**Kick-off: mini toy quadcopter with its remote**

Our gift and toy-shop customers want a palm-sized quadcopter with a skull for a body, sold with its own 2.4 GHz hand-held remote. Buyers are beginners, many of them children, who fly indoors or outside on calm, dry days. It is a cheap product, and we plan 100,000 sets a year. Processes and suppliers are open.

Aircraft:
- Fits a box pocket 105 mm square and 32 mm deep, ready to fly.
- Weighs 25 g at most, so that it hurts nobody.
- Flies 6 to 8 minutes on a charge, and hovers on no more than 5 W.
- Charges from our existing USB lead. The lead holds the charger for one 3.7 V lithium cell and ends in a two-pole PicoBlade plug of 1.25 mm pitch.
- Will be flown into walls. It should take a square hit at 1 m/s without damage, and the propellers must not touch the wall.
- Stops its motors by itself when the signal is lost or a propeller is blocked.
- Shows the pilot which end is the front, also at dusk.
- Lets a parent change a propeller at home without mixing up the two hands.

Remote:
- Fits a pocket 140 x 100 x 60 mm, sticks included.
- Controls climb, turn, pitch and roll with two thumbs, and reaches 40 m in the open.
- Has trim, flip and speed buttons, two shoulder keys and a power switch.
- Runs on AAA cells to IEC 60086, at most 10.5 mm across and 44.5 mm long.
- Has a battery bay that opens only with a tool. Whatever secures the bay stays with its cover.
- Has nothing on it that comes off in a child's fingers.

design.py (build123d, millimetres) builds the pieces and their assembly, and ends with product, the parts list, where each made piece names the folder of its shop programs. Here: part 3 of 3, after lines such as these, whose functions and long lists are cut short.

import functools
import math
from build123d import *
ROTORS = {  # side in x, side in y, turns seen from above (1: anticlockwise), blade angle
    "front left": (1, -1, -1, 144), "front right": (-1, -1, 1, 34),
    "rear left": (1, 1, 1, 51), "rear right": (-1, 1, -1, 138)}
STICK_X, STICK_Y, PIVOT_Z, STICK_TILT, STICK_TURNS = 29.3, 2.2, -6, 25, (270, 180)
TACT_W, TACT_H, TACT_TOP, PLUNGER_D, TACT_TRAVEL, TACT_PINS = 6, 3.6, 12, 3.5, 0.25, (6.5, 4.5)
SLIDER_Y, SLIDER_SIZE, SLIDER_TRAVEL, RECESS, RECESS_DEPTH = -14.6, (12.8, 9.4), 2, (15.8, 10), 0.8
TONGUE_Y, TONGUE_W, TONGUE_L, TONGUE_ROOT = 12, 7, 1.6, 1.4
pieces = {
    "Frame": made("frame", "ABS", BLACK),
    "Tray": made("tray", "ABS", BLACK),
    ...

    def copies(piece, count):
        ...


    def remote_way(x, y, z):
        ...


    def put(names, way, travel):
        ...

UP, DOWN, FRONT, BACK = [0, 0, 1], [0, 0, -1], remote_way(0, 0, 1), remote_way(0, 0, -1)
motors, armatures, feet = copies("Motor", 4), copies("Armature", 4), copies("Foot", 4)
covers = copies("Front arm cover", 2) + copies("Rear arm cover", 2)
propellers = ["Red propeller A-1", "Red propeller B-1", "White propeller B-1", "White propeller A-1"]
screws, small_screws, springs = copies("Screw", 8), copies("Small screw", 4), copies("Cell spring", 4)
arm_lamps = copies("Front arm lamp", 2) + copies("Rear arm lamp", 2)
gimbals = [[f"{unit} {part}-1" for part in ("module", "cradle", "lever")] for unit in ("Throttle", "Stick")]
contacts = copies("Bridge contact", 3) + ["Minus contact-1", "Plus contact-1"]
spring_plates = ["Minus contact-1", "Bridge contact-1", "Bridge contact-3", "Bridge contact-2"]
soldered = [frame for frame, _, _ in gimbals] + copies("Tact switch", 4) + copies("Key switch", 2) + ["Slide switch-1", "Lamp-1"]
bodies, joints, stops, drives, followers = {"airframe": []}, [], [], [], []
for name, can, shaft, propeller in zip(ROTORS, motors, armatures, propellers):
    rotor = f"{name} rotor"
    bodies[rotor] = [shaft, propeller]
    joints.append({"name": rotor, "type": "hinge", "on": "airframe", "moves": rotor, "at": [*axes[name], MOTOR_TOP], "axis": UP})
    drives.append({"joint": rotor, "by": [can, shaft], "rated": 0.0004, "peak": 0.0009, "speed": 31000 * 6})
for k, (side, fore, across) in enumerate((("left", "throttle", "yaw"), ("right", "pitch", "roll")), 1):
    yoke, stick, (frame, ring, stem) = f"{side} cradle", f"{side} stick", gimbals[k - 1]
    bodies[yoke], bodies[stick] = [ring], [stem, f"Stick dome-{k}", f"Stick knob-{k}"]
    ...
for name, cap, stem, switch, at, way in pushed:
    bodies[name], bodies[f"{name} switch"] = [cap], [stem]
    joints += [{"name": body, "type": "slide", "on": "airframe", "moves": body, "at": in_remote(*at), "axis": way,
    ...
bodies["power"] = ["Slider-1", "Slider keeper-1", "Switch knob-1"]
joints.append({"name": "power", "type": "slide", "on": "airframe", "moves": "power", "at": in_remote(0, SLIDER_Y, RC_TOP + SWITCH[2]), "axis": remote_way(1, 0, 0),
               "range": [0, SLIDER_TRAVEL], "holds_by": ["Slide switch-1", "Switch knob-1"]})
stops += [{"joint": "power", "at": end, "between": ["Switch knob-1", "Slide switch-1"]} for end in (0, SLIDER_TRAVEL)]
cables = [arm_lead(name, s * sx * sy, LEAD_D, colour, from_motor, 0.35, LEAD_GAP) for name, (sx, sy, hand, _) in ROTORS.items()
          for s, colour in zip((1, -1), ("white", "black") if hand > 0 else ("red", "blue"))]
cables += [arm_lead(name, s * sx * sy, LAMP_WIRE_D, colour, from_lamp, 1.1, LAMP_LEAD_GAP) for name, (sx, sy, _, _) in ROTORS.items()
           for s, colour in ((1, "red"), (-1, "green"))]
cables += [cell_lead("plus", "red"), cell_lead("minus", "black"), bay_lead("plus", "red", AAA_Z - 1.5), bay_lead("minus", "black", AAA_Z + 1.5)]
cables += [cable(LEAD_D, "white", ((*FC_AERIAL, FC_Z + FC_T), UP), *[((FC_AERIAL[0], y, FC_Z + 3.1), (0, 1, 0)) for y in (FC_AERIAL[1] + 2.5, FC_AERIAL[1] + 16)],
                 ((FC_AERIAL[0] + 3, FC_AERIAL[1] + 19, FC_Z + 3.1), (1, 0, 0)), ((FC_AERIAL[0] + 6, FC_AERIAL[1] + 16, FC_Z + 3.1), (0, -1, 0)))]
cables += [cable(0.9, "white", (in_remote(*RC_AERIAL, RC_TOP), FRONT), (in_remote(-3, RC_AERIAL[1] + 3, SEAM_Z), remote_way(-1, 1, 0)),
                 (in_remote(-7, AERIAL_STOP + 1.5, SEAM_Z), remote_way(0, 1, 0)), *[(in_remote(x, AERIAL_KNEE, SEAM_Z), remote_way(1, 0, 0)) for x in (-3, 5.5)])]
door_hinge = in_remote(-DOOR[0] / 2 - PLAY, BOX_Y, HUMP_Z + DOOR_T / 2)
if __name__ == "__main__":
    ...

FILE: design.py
    order = [
        {"put": ["Frame-1"]},
        *[put([can, shaft], DOWN, 25) for can, shaft in zip(motors, armatures)],
        put(arm_lamps, DOWN, 12), put(["Flight board-1"], UP, 15), put(copies("Board screw", 2), UP, 15),
        *[step for k, (shell, pad) in enumerate(zip(covers, feet), 1) for step in (
            {"group": f"cover {k}", "steps": [{"put": [shell]}, put([pad], DOWN, 6)]}, put([f"@cover {k}"], DOWN, 12))],
        put(["Cell pad-1"], DOWN, 15), put(["Flight cell-1"], DOWN, 15), put(["Tray-1"], DOWN, 12), put(small_screws, DOWN, 12),
        put(["Canopy-1"], UP, 20), put(["Guard-1"], UP, 15), put(propellers, UP, 10),
        {"group": "remote", "steps": [
            {"put": ["Front shell-1"]},
            put(["Slider-1"], FRONT, 15), put(["Slider keeper-1"], BACK, 15),
            put(copies("Button", 4), BACK, 20), put(copies("Shoulder key", 2) + ["Aerial cap-1"], BACK, 20),
            {"group": "control board", "steps": [
                {"put": ["Remote board-1"]},
                *[put([f"Tact switch-{k}", f"Tact plunger-{k}"], FRONT, 10) for k in (1, 2, 3, 4)],
                *[put([f"Key switch-{k}", f"Key plunger-{k}"], FRONT, 10) for k in (1, 2)],
                put(["Slide switch-1", "Switch knob-1"], FRONT, 10), put(["Lamp-1"], FRONT, 10),
                *[put(gimbal, FRONT, 15) for gimbal in gimbals],
                put(copies("Stick dome", 2), FRONT, 15), put(copies("Stick knob", 2), FRONT, 10)]},
            put(["@control board"], BACK, 40), put(screws[:4], BACK, 12),
            {"group": "battery shell", "steps": [
                {"put": ["Rear shell-1"]},
                *[step for k, (plate, coil) in enumerate(zip(spring_plates, springs)) for step in (
                    {"group": f"contact {k + 1}", "steps": [{"put": [plate]}, put([coil], remote_way(-1 if k % 2 else 1, 0, 0), 5)]}, put([f"@contact {k + 1}"], BACK, 20))],
                put(["Plus contact-1"], BACK, 20)]},
            put(["@battery shell"], BACK, 20), put(screws[4:], BACK, 25),
            put(copies("AAA cell", 4), BACK, 20),
            {"put": ["Battery door-1"], "path": [remote_way(TONGUE_L, 0, 0), remote_way(0, 0, -20)],
             "turn": {"at": door_hinge, "axis": remote_way(0, 1, 0), "angle": 8}},
            put(["Door screw-1"], BACK, 15)]},
        put(["@remote"], [-1, 0, 0], 80)]

    rotor_turns = dict.fromkeys(ROTORS, 0)

    def spin(turns, faster=()):
        """Rotor angles after so many more turns; the rotors named make one more than the others."""
        for name in ROTORS:
            rotor_turns[name] += turns + (name in faster)
        return {f"{name} rotor": 360 * hand * rotor_turns[name] for name, (_, _, hand, _) in ROTORS.items()}

    product = {
        "name": "Mini skull quadcopter with remote",
        "yearly": 100000,
        "pieces": pieces,
        "bodies": bodies,
        "joins": [*[[can, "Frame-1", "press"] for can in motors], *[[hub, shaft, "press"] for hub, shaft in zip(propellers, armatures)],
                  *[[shell, "Frame-1", "snap"] for shell in covers], *[[pad, shell, "snap"] for pad, shell in zip(feet, covers)],
                  ["Canopy-1", "Frame-1", "snap"], ["Guard-1", "Frame-1", "press"], ["Guard-1", "Frame-1", "snap"], *[[part, "Frame-1", "glue"] for part in ["Cell pad-1", *arm_lamps]],
                  *[[part, "Remote board-1", "solder"] for part in soldered], ["Slider keeper-1", "Slider-1", "glue"],
                  *[[f"Stick dome-{k}", part, how] for k, (_, _, stem) in enumerate(gimbals, 1) for part, how in ((stem, "press"), (f"Stick knob-{k}", "glue"))],
                  *[[plate, "Rear shell-1", "press"] for plate in contacts], *[[coil, plate, "solder"] for coil, plate in zip(springs, spring_plates)]],
        "joints": joints,
        "stops": stops,
        "followers": followers,
        "drives": drives,
        "balances": True,
        "beside": ["Front shell-1", "Rear shell-1", "Battery door-1", "Remote board-1", "Aerial cap-1", *soldered, *contacts, *springs, *copies("AAA cell", 4), *screws, "Door screw-1",
                   *[copy for name, group in bodies.items() if "rotor" not in name for copy in group]],
        "cables": cables,
        "order": order,
        "show": [
            {"move": {"throttle": -STICK_TILT}, "seconds": 0.4},
            {"move": {"power": SLIDER_TRAVEL}, "light": True, "seconds": 0.4},
            {"move": {"throttle": STICK_TILT, **spin(3)}, "light": True, "seconds": 1.2, "steady": True},
            {"move": {"throttle": 8, "pitch": STICK_TILT, **spin(3, ("rear left", "rear right"))}, "light": True, "seconds": 1, "steady": True},
            {"move": {"pitch": 0, "roll": STICK_TILT, **spin(3, ("front left", "rear left"))}, "light": True, "seconds": 1, "steady": True},
            {"move": {"roll": 0, "yaw": -STICK_TILT, **spin(3, ("front left", "rear right"))}, "light": True, "seconds": 1, "steady": True},
            {"move": {"yaw": 0, "flip": TACT_TRAVEL, **spin(3)}, "light": True, "seconds": 0.7, "steady": True},
            {"move": {"flip": 0, "throttle": -STICK_TILT, **spin(2)}, "light": True, "seconds": 1}],
        "spec": {"grams": 20.6, "volts": 3.7, "watts": 5, "run_hours": 0.11},  # the aircraft without its remote; 6 to 8 minutes on a charge
    }
